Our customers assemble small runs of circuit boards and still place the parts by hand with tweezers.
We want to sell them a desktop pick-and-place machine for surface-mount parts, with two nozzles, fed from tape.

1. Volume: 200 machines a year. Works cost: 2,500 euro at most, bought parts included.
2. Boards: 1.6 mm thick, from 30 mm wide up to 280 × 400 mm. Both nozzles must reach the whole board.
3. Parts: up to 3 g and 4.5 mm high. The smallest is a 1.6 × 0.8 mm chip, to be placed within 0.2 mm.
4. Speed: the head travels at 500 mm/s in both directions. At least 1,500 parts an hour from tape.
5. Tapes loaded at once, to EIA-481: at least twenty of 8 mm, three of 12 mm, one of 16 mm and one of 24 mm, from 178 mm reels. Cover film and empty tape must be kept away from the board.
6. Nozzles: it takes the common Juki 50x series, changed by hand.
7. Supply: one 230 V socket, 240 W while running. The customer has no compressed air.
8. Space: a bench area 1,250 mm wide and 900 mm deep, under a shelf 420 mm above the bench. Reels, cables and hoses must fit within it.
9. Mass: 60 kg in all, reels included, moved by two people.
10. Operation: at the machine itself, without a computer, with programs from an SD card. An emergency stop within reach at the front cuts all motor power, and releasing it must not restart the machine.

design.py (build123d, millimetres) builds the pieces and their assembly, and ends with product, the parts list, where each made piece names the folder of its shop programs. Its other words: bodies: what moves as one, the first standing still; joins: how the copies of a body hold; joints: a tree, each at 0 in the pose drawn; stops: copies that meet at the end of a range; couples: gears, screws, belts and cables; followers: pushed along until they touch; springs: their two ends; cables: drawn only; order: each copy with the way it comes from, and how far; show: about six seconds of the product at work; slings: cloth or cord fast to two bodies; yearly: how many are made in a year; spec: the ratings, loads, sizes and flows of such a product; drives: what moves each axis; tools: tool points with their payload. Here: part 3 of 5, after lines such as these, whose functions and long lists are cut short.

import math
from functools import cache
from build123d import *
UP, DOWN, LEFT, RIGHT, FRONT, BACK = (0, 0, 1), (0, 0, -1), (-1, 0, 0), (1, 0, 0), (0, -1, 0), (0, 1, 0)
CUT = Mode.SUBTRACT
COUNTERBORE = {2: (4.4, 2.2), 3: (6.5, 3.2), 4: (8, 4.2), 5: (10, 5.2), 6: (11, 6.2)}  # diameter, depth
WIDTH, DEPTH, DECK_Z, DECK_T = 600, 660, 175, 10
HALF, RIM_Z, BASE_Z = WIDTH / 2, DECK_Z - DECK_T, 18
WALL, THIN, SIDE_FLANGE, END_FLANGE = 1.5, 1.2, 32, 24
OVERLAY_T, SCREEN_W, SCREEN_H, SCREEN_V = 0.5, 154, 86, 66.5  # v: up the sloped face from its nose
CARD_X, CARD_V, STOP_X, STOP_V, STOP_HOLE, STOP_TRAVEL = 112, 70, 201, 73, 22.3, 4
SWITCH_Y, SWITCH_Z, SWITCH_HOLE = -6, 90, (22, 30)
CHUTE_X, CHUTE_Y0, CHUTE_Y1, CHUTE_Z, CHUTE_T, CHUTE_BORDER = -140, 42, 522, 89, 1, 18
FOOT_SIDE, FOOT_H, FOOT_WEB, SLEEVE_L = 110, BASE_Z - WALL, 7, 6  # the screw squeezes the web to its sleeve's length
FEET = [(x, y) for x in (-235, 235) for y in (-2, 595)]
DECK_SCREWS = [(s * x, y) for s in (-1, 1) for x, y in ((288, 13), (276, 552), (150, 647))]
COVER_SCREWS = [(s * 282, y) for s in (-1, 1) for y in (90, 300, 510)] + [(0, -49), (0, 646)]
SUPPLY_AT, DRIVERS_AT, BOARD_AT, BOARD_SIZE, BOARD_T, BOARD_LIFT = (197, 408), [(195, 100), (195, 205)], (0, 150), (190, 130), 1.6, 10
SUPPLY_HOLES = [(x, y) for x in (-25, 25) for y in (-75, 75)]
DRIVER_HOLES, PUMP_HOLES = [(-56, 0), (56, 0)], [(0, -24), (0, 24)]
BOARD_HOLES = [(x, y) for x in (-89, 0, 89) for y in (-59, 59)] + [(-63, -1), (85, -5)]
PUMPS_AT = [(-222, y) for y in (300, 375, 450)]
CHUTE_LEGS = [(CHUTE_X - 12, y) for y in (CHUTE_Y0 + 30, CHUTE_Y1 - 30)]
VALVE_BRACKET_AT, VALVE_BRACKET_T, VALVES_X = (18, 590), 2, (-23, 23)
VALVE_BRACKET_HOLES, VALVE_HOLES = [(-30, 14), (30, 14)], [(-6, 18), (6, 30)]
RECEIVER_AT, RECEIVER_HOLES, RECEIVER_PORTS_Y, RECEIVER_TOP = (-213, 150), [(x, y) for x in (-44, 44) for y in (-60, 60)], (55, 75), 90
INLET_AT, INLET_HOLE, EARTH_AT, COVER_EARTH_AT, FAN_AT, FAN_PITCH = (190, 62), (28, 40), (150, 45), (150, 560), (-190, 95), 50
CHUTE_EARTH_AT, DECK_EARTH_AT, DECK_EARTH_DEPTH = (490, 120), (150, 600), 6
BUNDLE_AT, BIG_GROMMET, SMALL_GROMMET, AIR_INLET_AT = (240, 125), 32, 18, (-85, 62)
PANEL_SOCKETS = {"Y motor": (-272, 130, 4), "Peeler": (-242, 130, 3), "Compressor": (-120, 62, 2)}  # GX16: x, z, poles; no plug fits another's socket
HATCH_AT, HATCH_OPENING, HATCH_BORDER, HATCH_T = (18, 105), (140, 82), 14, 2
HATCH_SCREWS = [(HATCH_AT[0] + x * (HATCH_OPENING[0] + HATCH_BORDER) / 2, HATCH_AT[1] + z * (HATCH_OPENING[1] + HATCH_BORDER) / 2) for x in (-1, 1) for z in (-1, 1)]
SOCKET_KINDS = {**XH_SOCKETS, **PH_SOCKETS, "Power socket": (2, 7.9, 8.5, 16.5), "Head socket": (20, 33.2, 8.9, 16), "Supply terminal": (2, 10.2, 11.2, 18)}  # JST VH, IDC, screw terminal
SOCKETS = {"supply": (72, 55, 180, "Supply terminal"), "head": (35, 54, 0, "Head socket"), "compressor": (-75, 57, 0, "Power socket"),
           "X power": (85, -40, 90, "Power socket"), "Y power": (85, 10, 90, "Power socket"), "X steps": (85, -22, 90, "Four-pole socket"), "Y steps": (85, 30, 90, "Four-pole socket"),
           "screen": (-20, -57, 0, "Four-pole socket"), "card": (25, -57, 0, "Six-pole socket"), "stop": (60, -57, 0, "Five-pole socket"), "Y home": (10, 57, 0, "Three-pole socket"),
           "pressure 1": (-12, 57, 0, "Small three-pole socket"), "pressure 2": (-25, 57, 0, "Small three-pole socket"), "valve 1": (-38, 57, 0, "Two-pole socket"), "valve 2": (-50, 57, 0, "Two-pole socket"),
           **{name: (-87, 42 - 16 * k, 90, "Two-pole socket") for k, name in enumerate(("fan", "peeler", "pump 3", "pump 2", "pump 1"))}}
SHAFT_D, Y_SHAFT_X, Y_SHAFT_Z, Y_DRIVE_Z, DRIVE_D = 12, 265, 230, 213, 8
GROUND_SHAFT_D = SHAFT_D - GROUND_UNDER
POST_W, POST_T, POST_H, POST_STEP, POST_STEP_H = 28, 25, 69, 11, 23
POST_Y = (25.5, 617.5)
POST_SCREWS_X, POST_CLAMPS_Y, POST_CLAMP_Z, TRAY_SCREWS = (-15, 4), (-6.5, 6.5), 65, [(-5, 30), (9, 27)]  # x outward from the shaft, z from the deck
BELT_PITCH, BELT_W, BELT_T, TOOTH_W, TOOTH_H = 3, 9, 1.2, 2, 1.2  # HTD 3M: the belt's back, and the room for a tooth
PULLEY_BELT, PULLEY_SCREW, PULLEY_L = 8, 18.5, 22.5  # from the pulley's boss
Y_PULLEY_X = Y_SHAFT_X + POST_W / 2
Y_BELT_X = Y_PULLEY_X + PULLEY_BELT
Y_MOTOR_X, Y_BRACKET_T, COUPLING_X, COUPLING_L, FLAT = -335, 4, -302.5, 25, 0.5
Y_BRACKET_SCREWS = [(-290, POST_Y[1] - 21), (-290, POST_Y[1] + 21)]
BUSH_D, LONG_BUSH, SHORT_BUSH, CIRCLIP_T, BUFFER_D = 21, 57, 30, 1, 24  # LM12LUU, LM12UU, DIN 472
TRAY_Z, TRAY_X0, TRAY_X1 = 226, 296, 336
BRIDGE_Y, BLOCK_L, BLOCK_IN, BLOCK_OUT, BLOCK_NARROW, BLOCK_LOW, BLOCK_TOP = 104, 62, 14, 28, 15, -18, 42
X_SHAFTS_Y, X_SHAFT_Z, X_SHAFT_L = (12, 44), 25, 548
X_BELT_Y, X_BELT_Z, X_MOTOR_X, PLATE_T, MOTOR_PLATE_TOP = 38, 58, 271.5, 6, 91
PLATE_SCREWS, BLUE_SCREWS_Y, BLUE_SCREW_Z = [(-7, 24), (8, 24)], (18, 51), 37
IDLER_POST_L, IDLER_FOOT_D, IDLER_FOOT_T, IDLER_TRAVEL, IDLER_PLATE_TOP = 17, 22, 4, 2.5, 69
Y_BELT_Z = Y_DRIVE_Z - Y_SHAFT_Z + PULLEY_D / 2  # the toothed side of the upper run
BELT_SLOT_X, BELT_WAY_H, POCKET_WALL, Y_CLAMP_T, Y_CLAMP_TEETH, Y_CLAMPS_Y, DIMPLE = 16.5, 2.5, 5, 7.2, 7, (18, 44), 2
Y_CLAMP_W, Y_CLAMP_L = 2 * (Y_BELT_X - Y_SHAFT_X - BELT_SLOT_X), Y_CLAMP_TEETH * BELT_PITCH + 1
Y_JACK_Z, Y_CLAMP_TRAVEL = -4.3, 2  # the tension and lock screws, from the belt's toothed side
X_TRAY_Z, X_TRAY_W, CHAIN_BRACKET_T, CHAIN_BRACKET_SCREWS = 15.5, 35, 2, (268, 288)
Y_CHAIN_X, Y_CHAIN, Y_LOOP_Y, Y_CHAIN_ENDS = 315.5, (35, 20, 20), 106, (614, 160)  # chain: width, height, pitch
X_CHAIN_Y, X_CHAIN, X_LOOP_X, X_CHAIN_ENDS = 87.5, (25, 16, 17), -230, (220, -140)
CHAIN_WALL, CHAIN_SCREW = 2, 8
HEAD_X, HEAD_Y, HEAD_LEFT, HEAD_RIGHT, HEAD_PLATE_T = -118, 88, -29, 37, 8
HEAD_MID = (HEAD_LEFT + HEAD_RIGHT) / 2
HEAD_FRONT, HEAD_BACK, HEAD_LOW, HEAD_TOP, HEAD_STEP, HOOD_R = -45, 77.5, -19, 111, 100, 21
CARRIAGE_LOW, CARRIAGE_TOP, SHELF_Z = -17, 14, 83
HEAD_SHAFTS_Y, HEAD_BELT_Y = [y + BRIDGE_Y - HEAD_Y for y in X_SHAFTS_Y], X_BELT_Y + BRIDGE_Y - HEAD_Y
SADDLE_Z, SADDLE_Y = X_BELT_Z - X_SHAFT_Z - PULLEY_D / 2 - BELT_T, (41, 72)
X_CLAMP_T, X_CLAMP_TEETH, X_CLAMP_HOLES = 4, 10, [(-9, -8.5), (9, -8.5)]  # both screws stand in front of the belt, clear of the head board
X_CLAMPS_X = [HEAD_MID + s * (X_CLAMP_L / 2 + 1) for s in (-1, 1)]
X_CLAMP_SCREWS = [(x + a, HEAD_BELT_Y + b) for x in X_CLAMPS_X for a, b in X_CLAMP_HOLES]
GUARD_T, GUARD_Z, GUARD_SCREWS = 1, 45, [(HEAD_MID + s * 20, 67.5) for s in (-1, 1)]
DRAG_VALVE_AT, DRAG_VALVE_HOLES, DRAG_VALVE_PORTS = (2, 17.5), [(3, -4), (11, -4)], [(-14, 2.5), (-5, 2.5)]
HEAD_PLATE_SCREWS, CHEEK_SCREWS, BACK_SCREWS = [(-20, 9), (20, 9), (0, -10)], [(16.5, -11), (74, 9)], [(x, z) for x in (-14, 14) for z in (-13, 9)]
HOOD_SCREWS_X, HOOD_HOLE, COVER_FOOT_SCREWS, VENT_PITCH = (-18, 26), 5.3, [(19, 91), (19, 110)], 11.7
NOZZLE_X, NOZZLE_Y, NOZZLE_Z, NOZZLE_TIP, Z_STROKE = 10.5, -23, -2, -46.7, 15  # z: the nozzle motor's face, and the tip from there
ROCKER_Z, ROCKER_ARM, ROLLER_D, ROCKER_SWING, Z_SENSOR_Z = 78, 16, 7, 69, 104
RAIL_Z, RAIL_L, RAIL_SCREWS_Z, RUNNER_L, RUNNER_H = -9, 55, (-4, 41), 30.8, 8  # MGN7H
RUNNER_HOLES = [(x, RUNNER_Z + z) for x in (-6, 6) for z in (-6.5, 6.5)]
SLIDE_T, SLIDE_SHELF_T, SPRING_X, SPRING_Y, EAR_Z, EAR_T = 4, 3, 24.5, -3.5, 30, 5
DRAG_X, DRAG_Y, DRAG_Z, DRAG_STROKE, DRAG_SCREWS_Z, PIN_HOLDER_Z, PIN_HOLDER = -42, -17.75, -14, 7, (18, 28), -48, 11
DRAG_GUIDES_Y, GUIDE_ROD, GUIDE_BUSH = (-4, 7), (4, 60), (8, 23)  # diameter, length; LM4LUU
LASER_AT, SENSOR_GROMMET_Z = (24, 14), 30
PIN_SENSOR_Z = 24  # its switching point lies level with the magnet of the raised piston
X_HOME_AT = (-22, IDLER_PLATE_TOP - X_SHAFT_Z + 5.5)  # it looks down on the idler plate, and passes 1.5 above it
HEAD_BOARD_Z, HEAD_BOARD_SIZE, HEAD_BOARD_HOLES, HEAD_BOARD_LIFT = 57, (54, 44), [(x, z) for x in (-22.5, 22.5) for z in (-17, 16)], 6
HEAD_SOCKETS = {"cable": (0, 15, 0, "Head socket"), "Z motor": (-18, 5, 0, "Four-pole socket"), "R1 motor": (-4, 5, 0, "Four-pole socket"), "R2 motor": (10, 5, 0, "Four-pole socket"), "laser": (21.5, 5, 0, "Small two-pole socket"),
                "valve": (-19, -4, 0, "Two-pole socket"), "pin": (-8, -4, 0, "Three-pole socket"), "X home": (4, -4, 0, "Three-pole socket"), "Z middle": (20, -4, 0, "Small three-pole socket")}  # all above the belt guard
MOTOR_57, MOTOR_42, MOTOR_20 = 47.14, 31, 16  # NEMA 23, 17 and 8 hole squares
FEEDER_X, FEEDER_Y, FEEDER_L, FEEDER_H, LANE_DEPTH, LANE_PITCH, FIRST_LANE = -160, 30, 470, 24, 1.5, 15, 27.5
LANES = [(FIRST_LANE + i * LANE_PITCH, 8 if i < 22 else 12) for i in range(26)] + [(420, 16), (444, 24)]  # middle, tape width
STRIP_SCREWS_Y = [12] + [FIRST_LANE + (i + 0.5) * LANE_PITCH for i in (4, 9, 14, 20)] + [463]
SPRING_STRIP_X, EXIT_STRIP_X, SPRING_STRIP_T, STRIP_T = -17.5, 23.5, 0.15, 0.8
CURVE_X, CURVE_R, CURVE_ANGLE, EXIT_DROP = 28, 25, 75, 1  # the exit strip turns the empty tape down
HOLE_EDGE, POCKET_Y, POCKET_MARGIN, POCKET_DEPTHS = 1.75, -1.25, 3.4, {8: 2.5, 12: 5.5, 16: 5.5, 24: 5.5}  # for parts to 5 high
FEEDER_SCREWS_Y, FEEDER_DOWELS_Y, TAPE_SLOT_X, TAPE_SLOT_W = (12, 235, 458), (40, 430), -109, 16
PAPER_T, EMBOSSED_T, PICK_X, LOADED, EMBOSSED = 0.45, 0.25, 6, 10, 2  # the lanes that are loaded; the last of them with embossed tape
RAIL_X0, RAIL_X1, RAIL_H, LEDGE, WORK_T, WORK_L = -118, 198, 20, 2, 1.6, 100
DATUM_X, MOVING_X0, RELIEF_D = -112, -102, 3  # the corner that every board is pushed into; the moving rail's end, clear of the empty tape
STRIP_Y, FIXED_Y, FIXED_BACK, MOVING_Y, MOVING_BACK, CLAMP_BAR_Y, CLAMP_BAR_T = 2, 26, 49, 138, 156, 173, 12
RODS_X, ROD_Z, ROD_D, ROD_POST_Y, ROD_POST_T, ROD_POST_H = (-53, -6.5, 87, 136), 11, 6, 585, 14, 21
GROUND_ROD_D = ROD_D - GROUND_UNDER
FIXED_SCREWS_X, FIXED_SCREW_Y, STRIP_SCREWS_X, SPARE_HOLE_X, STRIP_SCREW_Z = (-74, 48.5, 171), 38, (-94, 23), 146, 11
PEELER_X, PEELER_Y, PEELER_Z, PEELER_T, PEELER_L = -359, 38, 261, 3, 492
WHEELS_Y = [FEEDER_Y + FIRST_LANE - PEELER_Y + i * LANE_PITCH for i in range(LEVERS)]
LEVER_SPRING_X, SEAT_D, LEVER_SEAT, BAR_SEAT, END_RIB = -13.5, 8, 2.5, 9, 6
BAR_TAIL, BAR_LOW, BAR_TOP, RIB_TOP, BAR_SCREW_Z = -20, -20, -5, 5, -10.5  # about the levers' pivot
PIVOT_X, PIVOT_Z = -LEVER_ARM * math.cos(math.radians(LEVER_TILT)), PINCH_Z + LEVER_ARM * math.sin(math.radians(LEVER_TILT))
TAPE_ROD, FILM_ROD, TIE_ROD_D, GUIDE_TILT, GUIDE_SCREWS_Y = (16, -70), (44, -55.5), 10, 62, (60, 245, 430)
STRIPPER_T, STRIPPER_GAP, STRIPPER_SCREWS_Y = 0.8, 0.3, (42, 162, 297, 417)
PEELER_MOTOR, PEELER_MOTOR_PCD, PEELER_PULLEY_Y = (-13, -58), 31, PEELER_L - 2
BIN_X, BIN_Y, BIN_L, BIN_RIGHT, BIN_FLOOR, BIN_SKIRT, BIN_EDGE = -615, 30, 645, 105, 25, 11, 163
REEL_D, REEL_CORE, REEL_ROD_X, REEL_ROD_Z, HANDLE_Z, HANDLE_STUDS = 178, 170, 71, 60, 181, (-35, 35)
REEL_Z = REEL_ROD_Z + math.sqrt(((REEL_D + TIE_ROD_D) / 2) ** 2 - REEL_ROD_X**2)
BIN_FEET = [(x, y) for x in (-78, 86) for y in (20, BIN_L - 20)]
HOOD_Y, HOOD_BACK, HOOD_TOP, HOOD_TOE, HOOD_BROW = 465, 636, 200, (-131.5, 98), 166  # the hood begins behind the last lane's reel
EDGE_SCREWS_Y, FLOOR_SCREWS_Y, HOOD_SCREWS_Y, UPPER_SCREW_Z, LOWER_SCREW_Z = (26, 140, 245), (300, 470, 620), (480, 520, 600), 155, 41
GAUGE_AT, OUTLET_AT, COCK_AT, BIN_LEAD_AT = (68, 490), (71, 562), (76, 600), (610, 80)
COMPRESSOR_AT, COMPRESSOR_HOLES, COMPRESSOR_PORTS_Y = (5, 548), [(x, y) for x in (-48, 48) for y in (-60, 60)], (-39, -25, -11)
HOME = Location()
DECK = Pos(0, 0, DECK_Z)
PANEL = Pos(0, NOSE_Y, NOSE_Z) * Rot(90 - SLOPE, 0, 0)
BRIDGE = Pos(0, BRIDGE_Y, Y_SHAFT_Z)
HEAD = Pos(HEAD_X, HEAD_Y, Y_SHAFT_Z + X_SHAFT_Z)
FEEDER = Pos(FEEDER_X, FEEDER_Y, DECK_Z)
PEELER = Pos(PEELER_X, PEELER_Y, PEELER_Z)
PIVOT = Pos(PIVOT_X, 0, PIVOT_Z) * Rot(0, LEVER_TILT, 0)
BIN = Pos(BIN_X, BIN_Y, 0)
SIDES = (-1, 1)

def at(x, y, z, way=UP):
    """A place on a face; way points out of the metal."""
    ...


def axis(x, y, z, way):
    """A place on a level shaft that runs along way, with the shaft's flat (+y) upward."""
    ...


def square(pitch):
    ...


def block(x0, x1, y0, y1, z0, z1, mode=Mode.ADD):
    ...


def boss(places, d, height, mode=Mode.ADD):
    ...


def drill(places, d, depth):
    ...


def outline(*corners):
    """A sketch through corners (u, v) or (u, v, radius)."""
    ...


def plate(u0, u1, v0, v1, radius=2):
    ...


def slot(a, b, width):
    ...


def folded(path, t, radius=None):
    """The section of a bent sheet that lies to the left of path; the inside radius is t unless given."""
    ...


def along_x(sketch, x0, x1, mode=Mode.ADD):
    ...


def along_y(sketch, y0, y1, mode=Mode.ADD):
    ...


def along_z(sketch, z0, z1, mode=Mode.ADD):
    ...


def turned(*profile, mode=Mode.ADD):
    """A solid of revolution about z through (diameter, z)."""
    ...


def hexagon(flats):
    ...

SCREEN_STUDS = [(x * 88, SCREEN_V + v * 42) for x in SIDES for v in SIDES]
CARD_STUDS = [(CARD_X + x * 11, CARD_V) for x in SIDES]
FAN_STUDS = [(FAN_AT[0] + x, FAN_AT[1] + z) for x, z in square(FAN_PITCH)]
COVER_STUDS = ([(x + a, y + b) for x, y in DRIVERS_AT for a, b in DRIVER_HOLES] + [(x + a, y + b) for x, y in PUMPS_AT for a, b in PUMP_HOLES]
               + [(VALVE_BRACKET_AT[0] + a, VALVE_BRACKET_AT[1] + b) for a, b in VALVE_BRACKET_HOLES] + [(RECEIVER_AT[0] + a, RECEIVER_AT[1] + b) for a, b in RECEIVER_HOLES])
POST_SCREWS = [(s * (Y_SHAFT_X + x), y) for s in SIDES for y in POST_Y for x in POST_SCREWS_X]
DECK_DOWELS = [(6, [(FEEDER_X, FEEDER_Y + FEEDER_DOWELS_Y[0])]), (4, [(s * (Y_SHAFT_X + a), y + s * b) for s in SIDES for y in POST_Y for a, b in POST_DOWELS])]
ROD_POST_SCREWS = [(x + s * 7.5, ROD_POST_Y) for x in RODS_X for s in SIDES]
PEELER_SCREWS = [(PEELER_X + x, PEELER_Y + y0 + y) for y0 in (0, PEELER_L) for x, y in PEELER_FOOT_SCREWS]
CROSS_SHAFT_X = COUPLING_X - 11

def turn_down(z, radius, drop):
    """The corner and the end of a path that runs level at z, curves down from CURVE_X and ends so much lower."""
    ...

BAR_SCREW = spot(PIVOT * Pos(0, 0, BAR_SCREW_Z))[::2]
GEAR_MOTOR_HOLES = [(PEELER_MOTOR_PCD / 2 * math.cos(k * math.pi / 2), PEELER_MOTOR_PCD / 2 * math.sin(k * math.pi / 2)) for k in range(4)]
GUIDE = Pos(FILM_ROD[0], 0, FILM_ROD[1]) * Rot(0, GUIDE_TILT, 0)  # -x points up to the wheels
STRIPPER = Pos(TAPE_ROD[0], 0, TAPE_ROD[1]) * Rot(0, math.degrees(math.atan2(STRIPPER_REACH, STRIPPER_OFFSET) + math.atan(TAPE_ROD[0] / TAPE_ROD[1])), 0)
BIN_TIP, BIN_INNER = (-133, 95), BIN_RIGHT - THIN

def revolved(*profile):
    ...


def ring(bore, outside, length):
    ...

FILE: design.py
def board_socket(kind):
    poles, length, width, high = SOCKET_KINDS[kind]
    with BuildPart() as part:
        block(-length / 2, length / 2, -width / 2, width / 2, 0, 0.7 * high)
        block(0.8 - length / 2, length / 2 - 0.8, 0.8 - width / 2, width / 2 - 0.8, 0, high)
        block(-1, 1, -width / 2, 0.8 - width / 2, 2, high, CUT)
    return part.part


def panel_socket():
    return revolved((0, -14), (16, -14), (16, 0), (19, 0), (19, 2), (16, 2), (16, 8), (0, 8))


def lock_nut():
    with BuildPart() as part:
        along_z(hexagon(19), 0, 3)
        drill([at(0, 0, 3)], 16, 3)
    return part.part


def panel_plug():
    return revolved((16, 2), (19, 2), (19, 13), (15, 13), (15, 28), (11, 36), (0, 36), (0, 8), (16, 8))


def pressure_sensor():
    with BuildPart() as part:
        block(-7, 7, -14, 7, 0, 18)
        boss([at(0, 0, 0, DOWN)], 5, 4)
        drill([at(0, 0, 18)], 5, 6)
        drill([at(0, 0, 18)], 2.5, 22)
    return part.part


def fan():
    with BuildPart() as part:
        along_z(plate(-30, 30, -30, 30, 4), 0, 15)
        drill([at(0, 0, 15)], 57, 15)
        boss([HOME], 26, 14)
        with PolarLocations(20, 7):
            with Locations(Pos(0, 0, 7) * Rot(35, 0, 0)):
                Box(18, 13, 1)
        drill([at(x, y, 15) for x, y in square(FAN_PITCH)], 3.4, 15)
    return part.part


def snap_in(hole, border, depth):
    """A bezel on z = 0 and a body behind it, with a sprung barb on two sides."""
    w, h = hole[0] / 2 - 0.1, hole[1] / 2 - 0.1
    along_z(plate(-w - border, w + border, -h - border, h + border, 1.5), 0, 2.5)
    block(-w, w, -h, h, -depth, 0)
    for s in SIDES:
        along_x(outline((s * h, -WALL - 0.05), (s * (h + 0.6), -WALL - 0.05), (s * h, -9)), -4, 4)
        block(-w, w, s * (h - 1), s * (h - 2), -depth + 3, -0.5, CUT)


def power_switch():
    with BuildPart() as part:
        snap_in(SWITCH_HOLE, 2, 22)
        block(-8, 8, -11.5, 11.5, -4, 2.5, CUT)
    return part.part


def switch_rocker():
    with BuildPart() as part:
        along_x(outline((-11.4, -4), (11.4, -4), (11.4, 3), (0, 3.8), (-11.4, 7.5, 1)), -7.9, 7.9)
    return part.part


def mains_inlet():
    with BuildPart() as part:
        snap_in(INLET_HOLE, 2, 40)
        along_z(outline((-12, 16), (12, 16), (12, 4), (8, 0), (-8, 0), (-12, 4)), -15, 2.5, CUT)
        block(-10, 10, -15, -5, 2.5, 4)  # fuse drawer
    return part.part


def grommet(hole, bore, t):
    return revolved((bore, -t - 2), (hole + 5, -t - 2), (hole + 5, -t), (hole, -t), (hole, 0), (hole + 5, 0), (hole + 5, 2), (bore, 2))


def strain_relief(t, *leads):
    """A grommet that grips each lead (x, diameter) in a hole of its own."""
    with BuildPart() as part:
        add(grommet(SMALL_GROMMET, 0, t))
        for x, d in leads:
            drill([at(x, 0, 2)], d - 0.3, t + 4)
    return part.part


def touch_screen():
    with BuildPart() as part:
        along_z(plate(-SCREEN_W / 2, SCREEN_W / 2, -SCREEN_H / 2, SCREEN_H / 2, 0.5), -WALL, 0.3)
        along_z(plate(-93, 93, -50, 50), -5, -WALL)
        block(-82, 82, -50, 50, -8, -5)
        block(-70, 70, -38, 38, -18, -8)
        drill([at(x, v - SCREEN_V, 0) for x, v in SCREEN_STUDS], 3.4, 6)
    return part.part


def card_reader():
    with BuildPart() as part:
        along_z(plate(-16, 16, -18, 18), -4, -WALL)
        block(-4, 4, -17, 17, -38, -4)
        block(-1.2, 1.2, -12.2, 12.2, -32, 0, CUT)  # SD card, 24 x 2.1
        drill([at(x - CARD_X, 0, 0) for x, v in CARD_STUDS], 3.4, 5)
    return part.part


def stop_switch():
    return revolved((0, -18), (22, -18), (22, 1.5), (30, 1.5), (30, 12), (14, 12), (14, 2), (17, 2), (17, -8), (0, -8))


def stop_button():
    top = 12 + STOP_TRAVEL
    return revolved((0, -2), (16.9, -2), (16.9, 2), (13.9, 2), (13.9, top), (36, top), (40, top + 3), (40, top + 10), (36, top + 13), (20, top + 15), (0, top + 15.5))


def stop_contacts():
    with BuildPart() as part:
        along_z(plate(-15, 15, -19, 19, 3), -46, -WALL)
        drill([at(0, 0, -WALL)], 22, 18)
    return part.part


def earth_lug():
    with BuildPart() as part:
        along_z(slot((0, 0), (0, 10), 8), 0, 0.8)
        boss([at(0, 8, 2.2, BACK)], 4.4, 9)
        drill([at(0, 0, 0.8)], 4.3, 0.8)
    return part.part


def carrier_tape(t, pocket=0):
    """Its last turn on the reel, then under the tape rod and through its lane, down into the chute."""
    x, lane_z, top = BIN_X - FEEDER_X, FEEDER_H - LANE_DEPTH, REEL_Z + REEL_CORE / 2 - DECK_Z
    rod_x, rod_z = PEELER_X + TAPE_ROD[0] - FEEDER_X, PEELER_Z + TAPE_ROD[1] - TIE_ROD_D / 2 - DECK_Z
    radius = CURVE_R - LANE_DEPTH
    path = [(x, top + 0.1), (x + 30, top + 0.1), (rod_x - 10, rod_z - 4.5), (-40, lane_z), *turn_down(lane_z, radius, lane_z + 40)]
    with BuildPart() as part:
        along_y(folded(path, t, [400, 500, 200, radius]), -4, 4)
        with Locations(at(x, -4, REEL_Z - DECK_Z, BACK)):
            add(ring(REEL_CORE, REEL_CORE + 2 * t, 8))
        drill([at(4 * k, 4 - HOLE_EDGE, FEEDER_H) for k in range(-5, 7)], 1.5, 2)
        if pocket:  # SOT-23
            with Locations(*[(4 * k + 2, POCKET_Y, lane_z) for k in range(-5, 6)]):
                block(-1.7, 1.7, -1.7, 1.7, -pocket, 0)
                block(t - 1.7, 1.7 - t, t - 1.7, 1.7 - t, t - pocket, t, CUT)
    return part.part


def work_board():
    with BuildPart() as part:
        block(0, WORK_L, 0, MOVING_Y - FIXED_BACK + 2 * LEDGE, 0, WORK_T)
    return part.part


def reel():
    return revolved((13, -5.5), (REEL_D, -5.5), (REEL_D, -4.3), (REEL_CORE, -4.3), (REEL_CORE, 4.3), (REEL_D, 4.3), (REEL_D, 5.5), (13, 5.5))


def bin_handle():
    with BuildPart() as part:
        along_y(outline((-42, 5), (-42, -28, 11), (42, -28, 11), (42, 5)), -3, -0.5)
        along_y(slot((-23, -17), (23, -17), 15), -3, 0, CUT)
        for x in HANDLE_STUDS:
            block(x - 6, x + 6, -5.5, 0, -4, 6)
        boss([at(x, 0, 0, BACK) for x in HANDLE_STUDS], 4, 7)
    return part.part


def compressor():
    with BuildPart() as part:
        along_z(plate(-55, 55, -68, 68, 4), 0, 3)
        boss([at(0, -75, 40, BACK)], 76, 150)
        boss([at(-50, -25, 103, RIGHT)], 56, 100)
        boss([at(50, y, 103, RIGHT) for y in COMPRESSOR_PORTS_Y], 9, 4)
        boss([at(20, -25, 125)], 30, 18)
        boss([at(20, -25, z) for z in (132, 136, 140)], 52, 2)
        block(-15, 15, 25, 60, 70, 105)  # pressure switch
        drill([at(x, y, 3) for x, y in COMPRESSOR_HOLES], 4.5, 3)
    return part.part


def air_cock():
    with BuildPart() as part:
        turned((0, -20), (12, -20), (12, 0), (17, 0), (17, 8), (8, 8), (8, 12), (0, 12))
        along_z(slot((-4, 0), (18, 0), 10), 10, 17)
    return part.part


def thumb_screw():
    return revolved((0, -12), (3.1, -12), (4, -11.5), (4, 0), (8, 0), (8, 3), (13, 3), (13, 7), (0, 7))


# The bundle leaves the chain backward, and turns down and in to the rear wall.
BUNDLE_Y, BUNDLE_R, WRAP_D = DEPTH + 36, 32, 23
BUNDLE_TOP = Vector(Y_CHAIN_X, BUNDLE_Y, TRAY_Z + WALL + Y_CHAIN[1] / 2)
BUNDLE_DROP = Vector(BUNDLE_AT[0], BUNDLE_Y, BUNDLE_AT[1]) - BUNDLE_TOP
BUNDLE = Plane(BUNDLE_TOP, x_dir=BACK, z_dir=Vector(BACK).cross(BUNDLE_DROP)).location


def spiral_wrap():
    with BuildPart() as part:
        with BuildLine():
            FilletPolyline((-56, 0), (0, 0), (0, BUNDLE_DROP.length), (-44, BUNDLE_DROP.length), radius=BUNDLE_R)
        with BuildSketch(Plane.YZ.offset(-56)):
            Circle(WRAP_D / 2)
            Circle(WRAP_D / 2 - 1, mode=CUT)
        sweep()
    return part.part


# ---------------------------------------------------------------- where each copy stands, link by link


def sunk(place, size):
    """Where a cap screw bears in a counterbore."""
    return place * Pos(0, 0, -COUNTERBORE[size][1])


def on_flat(place, z, flat, length):
    """A set screw of that length on a shaft's flat."""
    return place * at(0, flat + length, z, BACK)


def on_cover(points, z=0, way=UP):
    return [at(x, y, BASE_Z + z, way) for x, y in points]


def moved(origin, points):
    return [(origin[0] + x, origin[1] + y) for x, y in points]


def sockets_on(board, sockets):
    places = {}
    for x, y, turn, kind in sockets.values():
        places.setdefault(kind, []).append(board * Pos(x, y, BOARD_T) * Rot(0, 0, turn))
    return places


TURNED, OVER = Rot(0, 0, 180), Rot(180, 0, 0)
POSTS = {s: [Pos(s * Y_SHAFT_X, y, DECK_Z) * (HOME if s > 0 else TURNED) for y in POST_Y] for s in SIDES}

BLOCKS = {s: BRIDGE * Pos(s * Y_SHAFT_X, 0, 0) for s in SIDES}
BLOCK_WIDTHS = {-1: BLOCK_NARROW, 1: BLOCK_OUT}
Y_PULLEYS = {(s, y): axis(s * Y_PULLEY_X, y, Y_DRIVE_Z, (s, 0, 0)) for s in SIDES for y in POST_Y}
POST_BEARINGS = {(s, y): [axis(s * Y_SHAFT_X + k * (POST_W / 2 - 5), y, Y_DRIVE_Z, (k, 0, 0)) for k in SIDES] for s in SIDES for y in POST_Y}
COLLARS = [axis(s * (Y_SHAFT_X - POST_W / 2), POST_Y[1], Y_DRIVE_Z, (-s, 0, 0)) for s in SIDES]
Y_MOTOR, COUPLING = axis(Y_MOTOR_X, POST_Y[1], Y_DRIVE_Z, RIGHT), axis(COUPLING_X, POST_Y[1], Y_DRIVE_Z, LEFT)
X_MOTOR = BRIDGE * axis(X_MOTOR_X, BLOCK_L + PLATE_T, X_BELT_Z, FRONT)
X_PULLEY = BRIDGE * axis(X_MOTOR_X, X_BELT_Y - PULLEY_BELT, X_BELT_Z, BACK)
X_IDLER = BRIDGE * axis(-Y_SHAFT_X, X_BELT_Y - 7, X_BELT_Z, BACK)
Y_CHAIN_LOW, Y_CHAIN_HIGH = TRAY_Z + WALL + Y_CHAIN[1] / 2, Y_SHAFT_Z + MOTOR_PLATE_TOP + CHAIN_BRACKET_T + Y_CHAIN[1] / 2
X_CHAIN_LOW, X_CHAIN_HIGH = Y_SHAFT_Z + X_TRAY_Z + WALL + X_CHAIN[1] / 2, Y_SHAFT_Z + X_SHAFT_Z + SHELF_Z + X_CHAIN[1] / 2
Y_CHAIN_R, X_CHAIN_R = (Y_CHAIN_HIGH - Y_CHAIN_LOW) / 2, (X_CHAIN_HIGH - X_CHAIN_LOW) / 2
Z_MOTOR = HEAD * axis(0, HEAD_PLATE_T, ROCKER_Z, FRONT) * TURNED
ROCKER = HEAD * Pos(0, 0, ROCKER_Z)
SLIDES = {s: HEAD * Pos(s * NOZZLE_X, 0, 0) for s in SIDES}
SPINDLES = {s: SLIDES[s] * Pos(0, NOZZLE_Y, NOZZLE_Z) for s in SIDES}
DRAG, PIN = HEAD * Pos(DRAG_X, DRAG_Y, DRAG_Z), HEAD * Pos(DRAG_X, DRAG_Y, PIN_HOLDER_Z)
DRAG_VALVE = HEAD * Pos(*DRAG_VALVE_AT, CARRIAGE_TOP)
HEAD_BOARD = HEAD * axis(0, HEAD_BACK + WALL - HEAD_BOARD_LIFT, HEAD_BOARD_Z, FRONT)
X_HOME = HEAD * axis(X_HOME_AT[0], HEAD_BACK + WALL, X_HOME_AT[1], BACK)
Y_HOME = axis(Y_SHAFT_X - POST_W / 2, POST_Y[1], Y_SHAFT_Z, LEFT)
PIN_SENSOR = HEAD * axis(DRAG_X, -10, PIN_SENSOR_Z, FRONT) * Rot(0, 0, -90)
WORK = DECK * Pos(DATUM_X, FIXED_BACK - LEDGE, RAIL_H - WORK_T)
PEELER_AXIS = PEELER * axis(0, 0, 0, BACK)
PEELER_BEARINGS = [PEELER * axis(0, PEELER_T, 0, BACK), PEELER * axis(0, PEELER_L, 0, FRONT)]
GEAR_MOTOR = PEELER * axis(PEELER_MOTOR[0], PEELER_L + PEELER_T, PEELER_MOTOR[1], FRONT)
BIG_PULLEY, PINION = (PEELER * axis(x, PEELER_PULLEY_Y, z, FRONT) for x, z in ((0, 0), PEELER_MOTOR))
LEVER_AT = [PEELER * PIVOT * Pos(0, y, 0) for y in WHEELS_Y]
BOARD = Pos(*BOARD_AT, BASE_Z - WALL + BOARD_LIFT)
FORK = axis(PUMPS_AT[2][0] + 35, PUMPS_AT[2][1] - 9, BASE_Z + 33, RIGHT)
VALVE_BRACKET = Pos(*VALVE_BRACKET_AT, BASE_Z)
VALVES = [VALVE_BRACKET * Pos(x, 0, 0) for x in VALVES_X]
STOP, SWITCH, INLET = PANEL * Pos(STOP_X, STOP_V), axis(HALF, SWITCH_Y, SWITCH_Z, RIGHT), axis(INLET_AT[0], DEPTH, INLET_AT[1], BACK)
EARTHS = [axis(EARTH_AT[0], DEPTH - WALL, EARTH_AT[1], FRONT), Pos(*COVER_EARTH_AT, BASE_Z) * Rot(0, 0, 90), axis(CHUTE_X - CHUTE_T, *CHUTE_EARTH_AT, LEFT) * Rot(0, 0, 90)]
DECK_EARTH = Pos(*DECK_EARTH_AT, RIM_Z) * Rot(0, 180, 0)  # its toothed washer bites through the anodising
REAR_SOCKETS = {name: axis(x, DEPTH, z, BACK) for name, (x, z, poles) in PANEL_SOCKETS.items()}
AIR_INLET = axis(AIR_INLET_AT[0], DEPTH, AIR_INLET_AT[1], BACK)
HANDLES = [BIN * Pos(0, 0, HANDLE_Z), BIN * Pos(0, BIN_L, HANDLE_Z) * TURNED]
COMPRESSOR = BIN * Pos(*COMPRESSOR_AT, BIN_FLOOR + THIN)
REELS = [axis(BIN_X, FEEDER_Y + y, REEL_Z, BACK) for y, width in LANES[:LOADED]]
TAPES = [FEEDER * Pos(0, y, 0) for y, width in LANES[:LOADED]]
HANDS = {-1: "left", 1: "right"}

LINKS = {
    "frame": {
        **dict.fromkeys(("Front panel", "Left wall", "Right wall", "Rear wall", "Tape chute", "Chute end", "Y chain tray"), [HOME]),
        "Chute frame": [Pos(HALF, 0, 0)],
        "Overlay": [PANEL],
        "Bottom cover": [Pos(0, 0, BASE_Z)],
        "Foot": [Pos(x, y, 0) for x, y in FEET],
        "Foot nut": on_cover(FEET),
        "Foot sleeve": [at(x, y, FOOT_H, DOWN) for x, y in FEET],
        "Foot screw": [at(x, y, FOOT_H - SLEEVE_L - 1.5, DOWN) for x, y in FEET],
        "Deck nut": [at(x, y, RIM_Z - WALL, DOWN) for x, y in DECK_SCREWS],
        "Cover nut": on_cover(COVER_SCREWS, WALL),
        "Cover screw": on_cover(COVER_SCREWS, -WALL, DOWN),
        "Cover stud": on_cover(COVER_STUDS, -WALL),
        "Panel stud": [PANEL * at(x, v, 0, DOWN) for x, v in SCREEN_STUDS + CARD_STUDS],
        "Panel nut": [PANEL * at(x, v, z, DOWN) for studs, z in ((SCREEN_STUDS, -5), (CARD_STUDS, -4)) for x, v in studs],
        "Touch screen": [PANEL * Pos(0, SCREEN_V)],
        "Card reader": [PANEL * Pos(CARD_X, CARD_V)],
        "Stop legend": [STOP * Pos(0, 0, OVERLAY_T)],
        "Stop switch": [STOP],
        "Stop contacts": [STOP],
        "Power switch": [SWITCH],
        "Switch rocker": [SWITCH],
        "Mains inlet": [INLET],
        "Earth stud": [p * Pos(0, 0, -t) for p, t in zip(EARTHS, (WALL, WALL, CHUTE_T))],
        "Earth lug": [*EARTHS, DECK_EARTH * Pos(0, 0, 0.5)],
        "Toothed washer": [p * Pos(0, 0, 0.8) for p in EARTHS] + [DECK_EARTH],
        "Earth nut": [p * Pos(0, 0, 1.3) for p in EARTHS],
        "Deck earth screw": [DECK_EARTH * Pos(0, 0, 1.3)],
        "Fan": [axis(FAN_AT[0], DEPTH - WALL, FAN_AT[1], FRONT)],
        "Fan stud": [at(x, DEPTH, z, FRONT) for x, z in FAN_STUDS],
        "Fan nut": [at(x, DEPTH - WALL - 15, z, FRONT) for x, z in FAN_STUDS],
        "Bundle grommet": [at(BUNDLE_AT[0], DEPTH, BUNDLE_AT[1], BACK)],
        **{f"{name} {half}": [place] for name, place in REAR_SOCKETS.items() for half in ("socket", "plug")},
        "Socket nut": [p * at(0, 0, -WALL, DOWN) for p in REAR_SOCKETS.values()],
        "Air inlet": [AIR_INLET],
        "Inlet nut": [AIR_INLET * at(0, 0, -WALL, DOWN)],
        "Service hatch": [Pos(HATCH_AT[0], DEPTH, HATCH_AT[1])],
        "Hatch nut": [at(x, DEPTH - WALL, z, FRONT) for x, z in HATCH_SCREWS],
        "Hatch screw": [at(x, DEPTH + HATCH_T, z, BACK) for x, z in HATCH_SCREWS],
        "Spiral wrap": [BUNDLE],
        "Power supply": on_cover([SUPPLY_AT]),
        "Supply screw": on_cover(moved(SUPPLY_AT, SUPPLY_HOLES), -WALL, DOWN),
        "Stepper driver": on_cover(DRIVERS_AT),
        "Vacuum pump": on_cover(PUMPS_AT[:2]),
        "Blow pump": on_cover(PUMPS_AT[2:]),
        "Hose fork": [FORK],
        "Air receiver": on_cover([RECEIVER_AT]),
        "Chassis nut": on_cover([p for origin in DRIVERS_AT for p in moved(origin, DRIVER_HOLES)] + moved(VALVE_BRACKET_AT, VALVE_BRACKET_HOLES) + moved(RECEIVER_AT, RECEIVER_HOLES), 2)
                       + on_cover([p for origin in PUMPS_AT for p in moved(origin, PUMP_HOLES)], 3),
        "Chute nut": on_cover(CHUTE_LEGS, CHUTE_T),
        "Chute screw": on_cover(CHUTE_LEGS, -WALL, DOWN),
        "Controller board": [BOARD],
        **sockets_on(BOARD, SOCKETS),
        "Board standoff": on_cover(moved(BOARD_AT, BOARD_HOLES), -WALL),
        "Board screw": [BOARD * Pos(x, y, BOARD_T) for x, y in BOARD_HOLES],
        "Valve bracket": [VALVE_BRACKET],
        "Air valve": VALVES,
        "Valve screw": [v * at(x, -26, z, FRONT) for v in VALVES for x, z in VALVE_HOLES],
        "Valve nut": [v * at(x, VALVE_BRACKET_T, z, BACK) for v in VALVES for x, z in VALVE_HOLES],
        "Pressure sensor": [v * Pos(0, -13, 56) for v in VALVES],
        "Vacuum filter": [v * Pos(0, -13, 74) for v in VALVES],
        **dict.fromkeys(("Deck", "Fixed rail", "IC strip"), [DECK]),
        "Deck screw": [sunk(at(x, y, DECK_Z), 5) for x, y in DECK_SCREWS],
        "Left post": POSTS[-1],
        "Right post": POSTS[1],
        "Post screw": [sunk(at(x, y, RIM_Z, DOWN), 6) for x, y in POST_SCREWS],
        "Post dowel": [at(x, y, DECK_Z + 6, DOWN) for x, y in DECK_DOWELS[1][1]],
        "Post clamp screw": [sunk(p * at(-POST_W / 2, y, POST_CLAMP_Z, LEFT), 3) for s in SIDES for p in POSTS[s] for y in POST_CLAMPS_Y],
        "Post bearing": [p for s in SIDES for p in POST_BEARINGS[s, POST_Y[1]]] + [p for s in SIDES for p in POST_BEARINGS[s, POST_Y[0]]],
        "Y shaft": [axis(s * Y_SHAFT_X, POST_Y[0] - POST_T / 2, Y_SHAFT_Z, BACK) for s in SIDES],
        "Y buffer": [axis(s * Y_SHAFT_X, y + k * POST_T / 2, Y_SHAFT_Z, (0, k, 0)) for y, k in zip(POST_Y, (1, -1)) for s in SIDES],
        "Y belt": [Pos(s * Y_BELT_X, POST_Y[0], Y_DRIVE_Z) * Rot(0, 0, 90) for s in SIDES],
        "Y motor bracket": [Pos(Y_MOTOR_X, POST_Y[1], DECK_Z)],
        "Y bracket screw": [at(x, y, DECK_Z + Y_BRACKET_T) for x, y in Y_BRACKET_SCREWS],
        "Y motor": [Y_MOTOR],
        "Y motor screw": [Y_MOTOR * at(x, y, -5, DOWN) for x, y in square(MOTOR_57)],
        "Y home sensor": [Y_HOME],
        "Y sensor screw": [Y_HOME * Pos(0, 0, 8)],
        "Tray screw": [at(Y_SHAFT_X + x, y + k * (POST_T / 2 + WALL), DECK_Z + z, (0, k, 0)) for y, k in zip(POST_Y, SIDES) for x, z in TRAY_SCREWS],
        "Y chain": [Pos(Y_CHAIN_X, Y_LOOP_Y, Y_CHAIN_LOW + Y_CHAIN_R) * Rot(0, 0, 90)],
        "Y chain screw": [at(Y_CHAIN_X + s * 8, Y_CHAIN_ENDS[0] - CHAIN_SCREW, TRAY_Z + WALL + CHAIN_WALL) for s in SIDES],
        "Chain nut": [at(Y_CHAIN_X + s * 8, Y_CHAIN_ENDS[0] - CHAIN_SCREW, TRAY_Z, DOWN) for s in SIDES],
        "Feeder block": [FEEDER],
        "Feeder dowel": [FEEDER * Pos(0, y, -9) for y in FEEDER_DOWELS_Y],
        "Feeder screw": [sunk(FEEDER * at(0, y, -DECK_T, DOWN), 5) for y in FEEDER_SCREWS_Y],
        "Tape spring": [FEEDER * Pos(0, 0, FEEDER_H)],
        "Clamp strip": [FEEDER * Pos(0, 0, FEEDER_H + SPRING_STRIP_T)],
        "Exit strip": [FEEDER * Pos(0, 0, FEEDER_H)],
        "Strip screw": [FEEDER * Pos(x, y, FEEDER_H + t + STRIP_T) for x, t in ((SPRING_STRIP_X, SPRING_STRIP_T), (EXIT_STRIP_X, 0)) for y in STRIP_SCREWS_Y],
        "Rail screw": [sunk(DECK * at(x, FIXED_SCREW_Y, RAIL_H), 4) for x in FIXED_SCREWS_X],
        "IC strip screw": [sunk(DECK * at(x, STRIP_Y, STRIP_SCREW_Z, FRONT), 4) for x in STRIP_SCREWS_X],
        "Board rod": [DECK * axis(x, FIXED_Y, ROD_Z, BACK) for x in RODS_X],
        "Rod post": [DECK * Pos(x, ROD_POST_Y) for x in RODS_X],
        "Rod post screw": [sunk(DECK * at(x, y, ROD_POST_H), 3) for x, y in ROD_POST_SCREWS],
        "Rod set screw": [DECK * Pos(x, ROD_POST_Y, ROD_Z + GROUND_ROD_D / 2 + 6) for x in RODS_X],
        "Peeler front plate": [PEELER],
        "Peeler rear plate": [PEELER * Pos(0, PEELER_L, 0)],
        "Peeler foot screw": [at(x, y, DECK_Z + PEELER_T) for x, y in PEELER_SCREWS],
        "Peeler bearing": PEELER_BEARINGS,
        "Lever bar": [PEELER * PIVOT],
        "Pivot rod": [PEELER * axis(PIVOT_X, 0, PIVOT_Z, BACK)],
        "Lever spring": [p * Pos(LEVER_SPRING_X, 0, BAR_TOP - BAR_SEAT) for p in LEVER_AT],
        "Spring plug": [p * at(LEVER_SPRING_X, 0, BAR_TOP - BAR_SEAT - 10, DOWN) for p in LEVER_AT],
        "Tape rod": [PEELER * STRIPPER * axis(0, PEELER_T, 0, BACK)],
        "Film stripper": [PEELER * STRIPPER * Pos(0, 0, TIE_ROD_D / 2)],
        "Stripper screw": [PEELER * STRIPPER * Pos(0, y, TIE_ROD_D / 2 + STRIPPER_T) for y in STRIPPER_SCREWS_Y],
        "Film rod": [PEELER * GUIDE * axis(0, PEELER_T, 0, BACK)],
        "Film guide": [PEELER * GUIDE * Pos(0, 0, TIE_ROD_D / 2)],
        "Guide screw": [PEELER * GUIDE * Pos(0, y, TIE_ROD_D / 2 + 1) for y in GUIDE_SCREWS_Y],
        "Front tie screw": [PEELER * at(x, 0, z, FRONT) for x, z in (TAPE_ROD, FILM_ROD, BAR_SCREW)],
        "Rear tie screw": [PEELER * at(x, PEELER_L + PEELER_T, z, BACK) for x, z in (TAPE_ROD, FILM_ROD, BAR_SCREW)],
        "Peeler motor": [GEAR_MOTOR],
        "Peeler motor screw": [GEAR_MOTOR * Pos(x, y, PEELER_T) for x, y in GEAR_MOTOR_HOLES],
        "Peeler belt": [PEELER * Pos(0, PEELER_PULLEY_Y - PULLEY_BELT, 0) * Rot(0, -math.degrees(math.atan2(*PEELER_MOTOR[::-1])), 0)],
        "Carrier tape": TAPES[:-EMBOSSED],
        "Embossed tape": TAPES[-EMBOSSED:],
        **dict.fromkeys(("Bin floor", "Bin hood"), [BIN]),
        "Bin end": [BIN * Pos(0, y, 0) for y in (0, BIN_L - THIN)],
        "Bin side": [BIN * Pos(BIN_INNER, 0, 0)],
        "Bin edge bar": [BIN * Pos(BIN_INNER, 0, UPPER_SCREW_Z)],
        "Hood end": [BIN * Pos(0, y, 0) for y in (HOOD_Y, HOOD_BACK)],
        "Edge bar screw": [BIN * at(BIN_RIGHT, y, UPPER_SCREW_Z, RIGHT) for y in EDGE_SCREWS_Y],
        "Bin side screw": [BIN * at(BIN_RIGHT, y, LOWER_SCREW_Z, RIGHT) for y in FLOOR_SCREWS_Y],
        "Bin hood screw": [BIN * at(BIN_RIGHT, y, UPPER_SCREW_Z, RIGHT) for y in HOOD_SCREWS_Y],
        "Reel rod": [BIN * axis(s * REEL_ROD_X, THIN, REEL_ROD_Z, BACK) for s in SIDES],
        "Reel rod screw": [BIN * at(s * REEL_ROD_X, y, REEL_ROD_Z, way) for y, way in ((0, FRONT), (BIN_L, BACK)) for s in SIDES],
        "Bin foot": [BIN * Pos(x, y, 0) for x, y in BIN_FEET],
        "Bin foot nut": [BIN * Pos(x, y, BIN_FLOOR + THIN) for x, y in BIN_FEET],
        "Bin handle": HANDLES,
        "Handle nut": [h * at(x, THIN, 0, BACK) for h in HANDLES for x in HANDLE_STUDS],
        "Bin grommet": [BIN * axis(BIN_RIGHT, *BIN_LEAD_AT, RIGHT)],
        "Compressor": [COMPRESSOR],
        "Compressor stud": [COMPRESSOR * Pos(x, y, -THIN) for x, y in COMPRESSOR_HOLES],
        "Compressor nut": [COMPRESSOR * Pos(x, y, 3) for x, y in COMPRESSOR_HOLES],
        "Pressure gauge": [BIN * Pos(*GAUGE_AT, HOOD_TOP)],
        "Air outlet": [BIN * Pos(*OUTLET_AT, HOOD_TOP)],
        "Air cock": [BIN * Pos(*COCK_AT, HOOD_TOP)],
        "Gauge nut": [BIN * at(*GAUGE_AT, HOOD_TOP - THIN, DOWN)],
        "Fitting nut": [BIN * at(x, y, HOOD_TOP - THIN, DOWN) for x, y in (OUTLET_AT, COCK_AT)],
        "White reel": REELS[:-EMBOSSED],
        "Blue reel": REELS[-EMBOSSED:],
    },
    "stop button": {"Stop button": [STOP]},
    "y drive": {
        "Y rotor": [Y_MOTOR],
        "Coupling": [COUPLING],
        "Cross shaft": [axis(CROSS_SHAFT_X, POST_Y[1], Y_DRIVE_Z, RIGHT)],
        "Post bearing race": [p for s in SIDES for p in POST_BEARINGS[s, POST_Y[1]]],
        "Y pulley": [Y_PULLEYS[s, POST_Y[1]] for s in SIDES],
        "Y pulley screw": [on_flat(Y_PULLEYS[s, POST_Y[1]], PULLEY_SCREW, DRIVE_D / 2 - FLAT, 4) for s in SIDES],
        "Bearing collar": COLLARS,
        "Bearing collar screw": [on_flat(p, 4, DRIVE_D / 2, 4) for p in COLLARS],
        "Coupling screw": [on_flat(COUPLING, z, DRIVE_D / 2 - FLAT, 6) for z in (6, COUPLING_L - 6)],
    },
    **{f"{HANDS[s]} y idler": {
        "Idler stub": [Y_PULLEYS[s, POST_Y[0]] * Pos(0, 0, -POST_W)],
        "Post bearing race": POST_BEARINGS[s, POST_Y[0]],
        "Y pulley": [Y_PULLEYS[s, POST_Y[0]]],
        "Y pulley screw": [on_flat(Y_PULLEYS[s, POST_Y[0]], PULLEY_SCREW, DRIVE_D / 2 - FLAT, 4)],
    } for s in SIDES},
    "bridge": {
        "Left block": [BLOCKS[-1]],
        "Right block": [BLOCKS[1]],
        "Y bushing": [BLOCKS[s] * axis(0, (BLOCK_L - LONG_BUSH) / 2, 0, BACK) for s in SIDES],
        "Y circlip": [BLOCKS[s] * axis(0, (BLOCK_L + k * LONG_BUSH) / 2, 0, (0, k, 0)) for k in SIDES for s in SIDES],
        "Y belt clamp": [BRIDGE * Pos(s * Y_BELT_X, y, Y_BELT_Z) for s in SIDES for y in Y_CLAMPS_Y],
        "Y clamp screw": [BRIDGE * at(s * Y_BELT_X, y + k * (Y_CLAMP_L / 2 - DIMPLE + 10), Y_BELT_Z + Y_JACK_Z, (0, k, 0)) for s in SIDES for y, k in zip(Y_CLAMPS_Y, SIDES)],
        "Y lock screw": [BRIDGE * at(s * (Y_BELT_X + Y_CLAMP_W / 2), y, Y_BELT_Z + Y_JACK_Z, (s, 0, 0)) for s in SIDES for y in Y_CLAMPS_Y],
        "X shaft": [BRIDGE * axis(-X_SHAFT_L / 2, y, X_SHAFT_Z, RIGHT) for y in X_SHAFTS_Y],
        "X shaft screw": [BLOCKS[s] * Pos(-s * 2, y, X_SHAFT_Z + GROUND_SHAFT_D / 2 + 10) for s in SIDES for y in X_SHAFTS_Y],
        "Left X buffer": [BLOCKS[-1] * axis(BLOCK_IN, X_SHAFTS_Y[1], X_SHAFT_Z, RIGHT)],
        "Right X buffer": [BLOCKS[1] * axis(-BLOCK_IN, X_SHAFTS_Y[1], X_SHAFT_Z, LEFT)],
        "X motor plate": [BLOCKS[1] * Pos(0, BLOCK_L, 0)],
        "Idler plate": [BLOCKS[-1] * Pos(0, BLOCK_L, 0)],
        "X chain tray": [BRIDGE],
        "Plate screw": [BLOCKS[s] * at(s * x, BLOCK_L + PLATE_T + WALL, z, BACK) for s in SIDES for x, z in PLATE_SCREWS],
        "X motor": [X_MOTOR],
        "X motor screw": [X_MOTOR * at(x, y, -5, DOWN) for x, y in square(MOTOR_57)],
        "Idler post": [X_IDLER * Pos(0, 0, 14)],
        "Idler post washer": [X_IDLER * Pos(0, 0, 14 + IDLER_POST_L + PLATE_T)],
        "Idler post screw": [X_IDLER * Pos(0, 0, 15 + IDLER_POST_L + PLATE_T)],
        "X tension screw": [BLOCKS[-1] * at(2.5 + 10, BLOCK_L + PLATE_T / 2, X_BELT_Z, RIGHT)],
        "X idler race": [X_IDLER],
        "X idler screw": [X_IDLER * OVER],
        "X belt": [BRIDGE * Pos(-Y_SHAFT_X, X_BELT_Y, X_BELT_Z)],
        "Left cover": [BLOCKS[-1]],
        "Right cover": [BLOCKS[1]],
        "Inner cover side": [BLOCKS[-1] * Pos(BLOCK_IN, 0, 0), BLOCKS[1] * Pos(-BLOCK_IN - THIN, 0, 0)],
        "Outer cover side": [BLOCKS[-1] * Pos(-BLOCK_NARROW - THIN, 0, 0), BLOCKS[1] * Pos(BLOCK_OUT, 0, 0)],
        "Blue cover screw": [BLOCKS[s] * at(-s * (BLOCK_IN + THIN), BLUE_SCREWS_Y[0], BLUE_SCREW_Z, (-s, 0, 0)) for s in SIDES]
                            + [BLOCKS[s] * at(s * (BLOCK_WIDTHS[s] + THIN), y, BLUE_SCREW_Z, (s, 0, 0)) for s in SIDES for y in BLUE_SCREWS_Y],
        "Y chain bracket": [BRIDGE * Pos(0, 0, MOTOR_PLATE_TOP)],
        "Chain bracket screw": [BRIDGE * Pos(x, BLOCK_L + PLATE_T / 2, MOTOR_PLATE_TOP + CHAIN_BRACKET_T) for x in CHAIN_BRACKET_SCREWS],
        "Y chain screw": [at(Y_CHAIN_X + s * 8, Y_CHAIN_ENDS[1] - CHAIN_SCREW, Y_CHAIN_HIGH - Y_CHAIN[1] / 2 + CHAIN_WALL) for s in SIDES],
        "X chain": [Pos(X_LOOP_X, BRIDGE_Y + X_CHAIN_Y, X_CHAIN_LOW + X_CHAIN_R)],
        "X chain screw": [BRIDGE * Pos(X_CHAIN_ENDS[0] - CHAIN_SCREW, X_CHAIN_Y + s * 6, X_TRAY_Z + WALL + CHAIN_WALL) for s in SIDES],
        "Chain nut": [at(Y_CHAIN_X + s * 8, Y_CHAIN_ENDS[1] - CHAIN_SCREW, Y_SHAFT_Z + MOTOR_PLATE_TOP, DOWN) for s in SIDES]
                     + [BRIDGE * at(X_CHAIN_ENDS[0] - CHAIN_SCREW, X_CHAIN_Y + s * 6, X_TRAY_Z, DOWN) for s in SIDES],
    },
    "x drive": {"X rotor": [X_MOTOR], "X pulley": [X_PULLEY], "X pulley screw": [on_flat(X_PULLEY, PULLEY_SCREW, DRIVE_D / 2 - FLAT, 4)]},
    "x idler": {"X idler": [X_IDLER]},
    "head": {
        **dict.fromkeys(("Carriage", "Head plate", "Head hood", "Head back", "Chain end cover", "Drag bracket", "Belt guard"), [HEAD]),
        "X bushing": [HEAD * axis(HEAD_MID, y, 0, (k, 0, 0)) for k in SIDES for y in HEAD_SHAFTS_Y],
        "X circlip": [HEAD * axis(HEAD_MID + k * SHORT_BUSH, y, 0, (k, 0, 0)) for k in SIDES for y in HEAD_SHAFTS_Y],
        "X belt clamp": [HEAD * Pos(x, HEAD_BELT_Y, SADDLE_Z + BELT_T) for x in X_CLAMPS_X],
        "X clamp screw": [HEAD * Pos(x, y, SADDLE_Z + BELT_T + X_CLAMP_T) for x, y in X_CLAMP_SCREWS],
        "Guard screw": [HEAD * Pos(x, y, SADDLE_Z + GUARD_T) for x, y in GUARD_SCREWS],
        "Drag valve": [DRAG_VALVE],
        "Drag valve screw": [DRAG_VALVE * Pos(x, y, 10) for x, y in DRAG_VALVE_HOLES],
        "Head plate screw": [sunk(HEAD * at(x, 0, z, FRONT), 4) for x, z in HEAD_PLATE_SCREWS],
        "Z motor": [Z_MOTOR],
        "Z motor screw": [sunk(ROCKER * at(x, 0, z, FRONT), 3) for x, z in square(MOTOR_42)],
        "Z rail": [SLIDES[s] for s in SIDES],
        "Z rail screw": [SLIDES[s] * at(0, -2.5, z, FRONT) for s in SIDES for z in RAIL_SCREWS_Z],
        "Z spring": [HEAD * Pos(s * SPRING_X, SPRING_Y, RAIL_Z) for s in SIDES],
        "Z stop screw": [HEAD * Pos(s * SPRING_X, SPRING_Y, EAR_Z + EAR_T) for s in SIDES],
        "Z stop nut": [HEAD * at(s * SPRING_X, SPRING_Y, CARRIAGE_LOW, DOWN) for s in SIDES],

        "Z middle sensor": [HEAD * Pos(0, 0, Z_SENSOR_Z)],
        "Z sensor screw": [HEAD * at(s * 10, -3, Z_SENSOR_Z, FRONT) for s in SIDES],
        "Laser pointer": [HEAD * Pos(*LASER_AT, CARRIAGE_LOW)],
        "Left cheek": [HEAD * Pos(HEAD_LEFT - THIN, 0, 0)],
        "Right cheek": [HEAD * Pos(HEAD_RIGHT, 0, 0)],
        "Cheek screw": [HEAD * at(x + k * THIN, y, z, (k, 0, 0)) for x, k in ((HEAD_LEFT, -1), (HEAD_RIGHT, 1)) for y, z in CHEEK_SCREWS],
        "Head window": [HEAD * Pos(HEAD_MID, HEAD_FRONT + THIN, 0)],
        "Hood screw": [HEAD * Pos(x, HEAD_PLATE_T / 2, HEAD_TOP) for x in HOOD_SCREWS_X],
        "Head back screw": [HEAD * at(x, HEAD_BACK + WALL, z, BACK) for x, z in BACK_SCREWS],
        "End cover screw": [HEAD * at(x, y, SHELF_Z - WALL, DOWN) for x, y in COVER_FOOT_SCREWS],
        "X chain screw": [at(X_CHAIN_ENDS[1] - CHAIN_SCREW, BRIDGE_Y + X_CHAIN_Y + s * 6, X_CHAIN_HIGH - X_CHAIN[1] / 2 + CHAIN_WALL) for s in SIDES],
        "Chain nut": [HEAD * at(X_CHAIN_ENDS[1] - HEAD_X - CHAIN_SCREW, X_CHAIN_Y + BRIDGE_Y - HEAD_Y + s * 6, SHELF_Z - WALL, DOWN) for s in SIDES],
        "End cover nut": [HEAD * Pos(x, y, SHELF_Z + WALL) for x, y in COVER_FOOT_SCREWS],
        "X sensor nut": [X_HOME * at(0, 0, -WALL, DOWN)],
        "Head board": [HEAD_BOARD],
        **sockets_on(HEAD_BOARD, HEAD_SOCKETS),
        "Head standoff": [HEAD_BOARD * Pos(x, y, -HEAD_BOARD_LIFT) for x, y in HEAD_BOARD_HOLES],
        "Head board screw": [HEAD_BOARD * Pos(x, y, BOARD_T) for x, y in HEAD_BOARD_HOLES],
        "Sensor grommet": [HEAD * at(0, HEAD_BACK + WALL, SENSOR_GROMMET_Z, BACK)],
        "X home sensor": [X_HOME],
        "X sensor screw": [X_HOME * Pos(0, 0, 8)],
        "Drag bracket screw": [sunk(HEAD * at(DRAG_X - 8, HEAD_PLATE_T / 2, z, LEFT), 3) for z in DRAG_SCREWS_Z],
        "Drag cylinder": [DRAG],
        "Guide bushing": [HEAD * Pos(DRAG_X, y, HEAD_LOW) for y in DRAG_GUIDES_Y],
        "Pin sensor": [PIN_SENSOR],
        "Pin sensor screw": [PIN_SENSOR * Pos(0, 0, 2.5)],
    },
    "rocker": {
        "Z rotor": [Z_MOTOR],
        "Rocker": [ROCKER],
        "Rocker screw": [ROCKER * at(0, -4, -6, DOWN)],
        "Rocker roller": [ROCKER * at(s * ROCKER_ARM, -7, 0, FRONT) for s in SIDES],
    },
    **{f"{HANDS[s]} slide": {
        f"{HANDS[s].title()} slide": [SLIDES[s]],
        "Z runner": [SLIDES[s]],
        "Runner screw": [sunk(SLIDES[s] * at(x, -RUNNER_H - SLIDE_T, z, FRONT), 2) for x, z in RUNNER_HOLES],
        "Nozzle motor": [SPINDLES[s] * OVER],
        "Nozzle motor screw": [SPINDLES[s] * at(x, y, -SLIDE_SHELF_T, DOWN) for x, y in square(MOTOR_20)],
    } for s in SIDES},
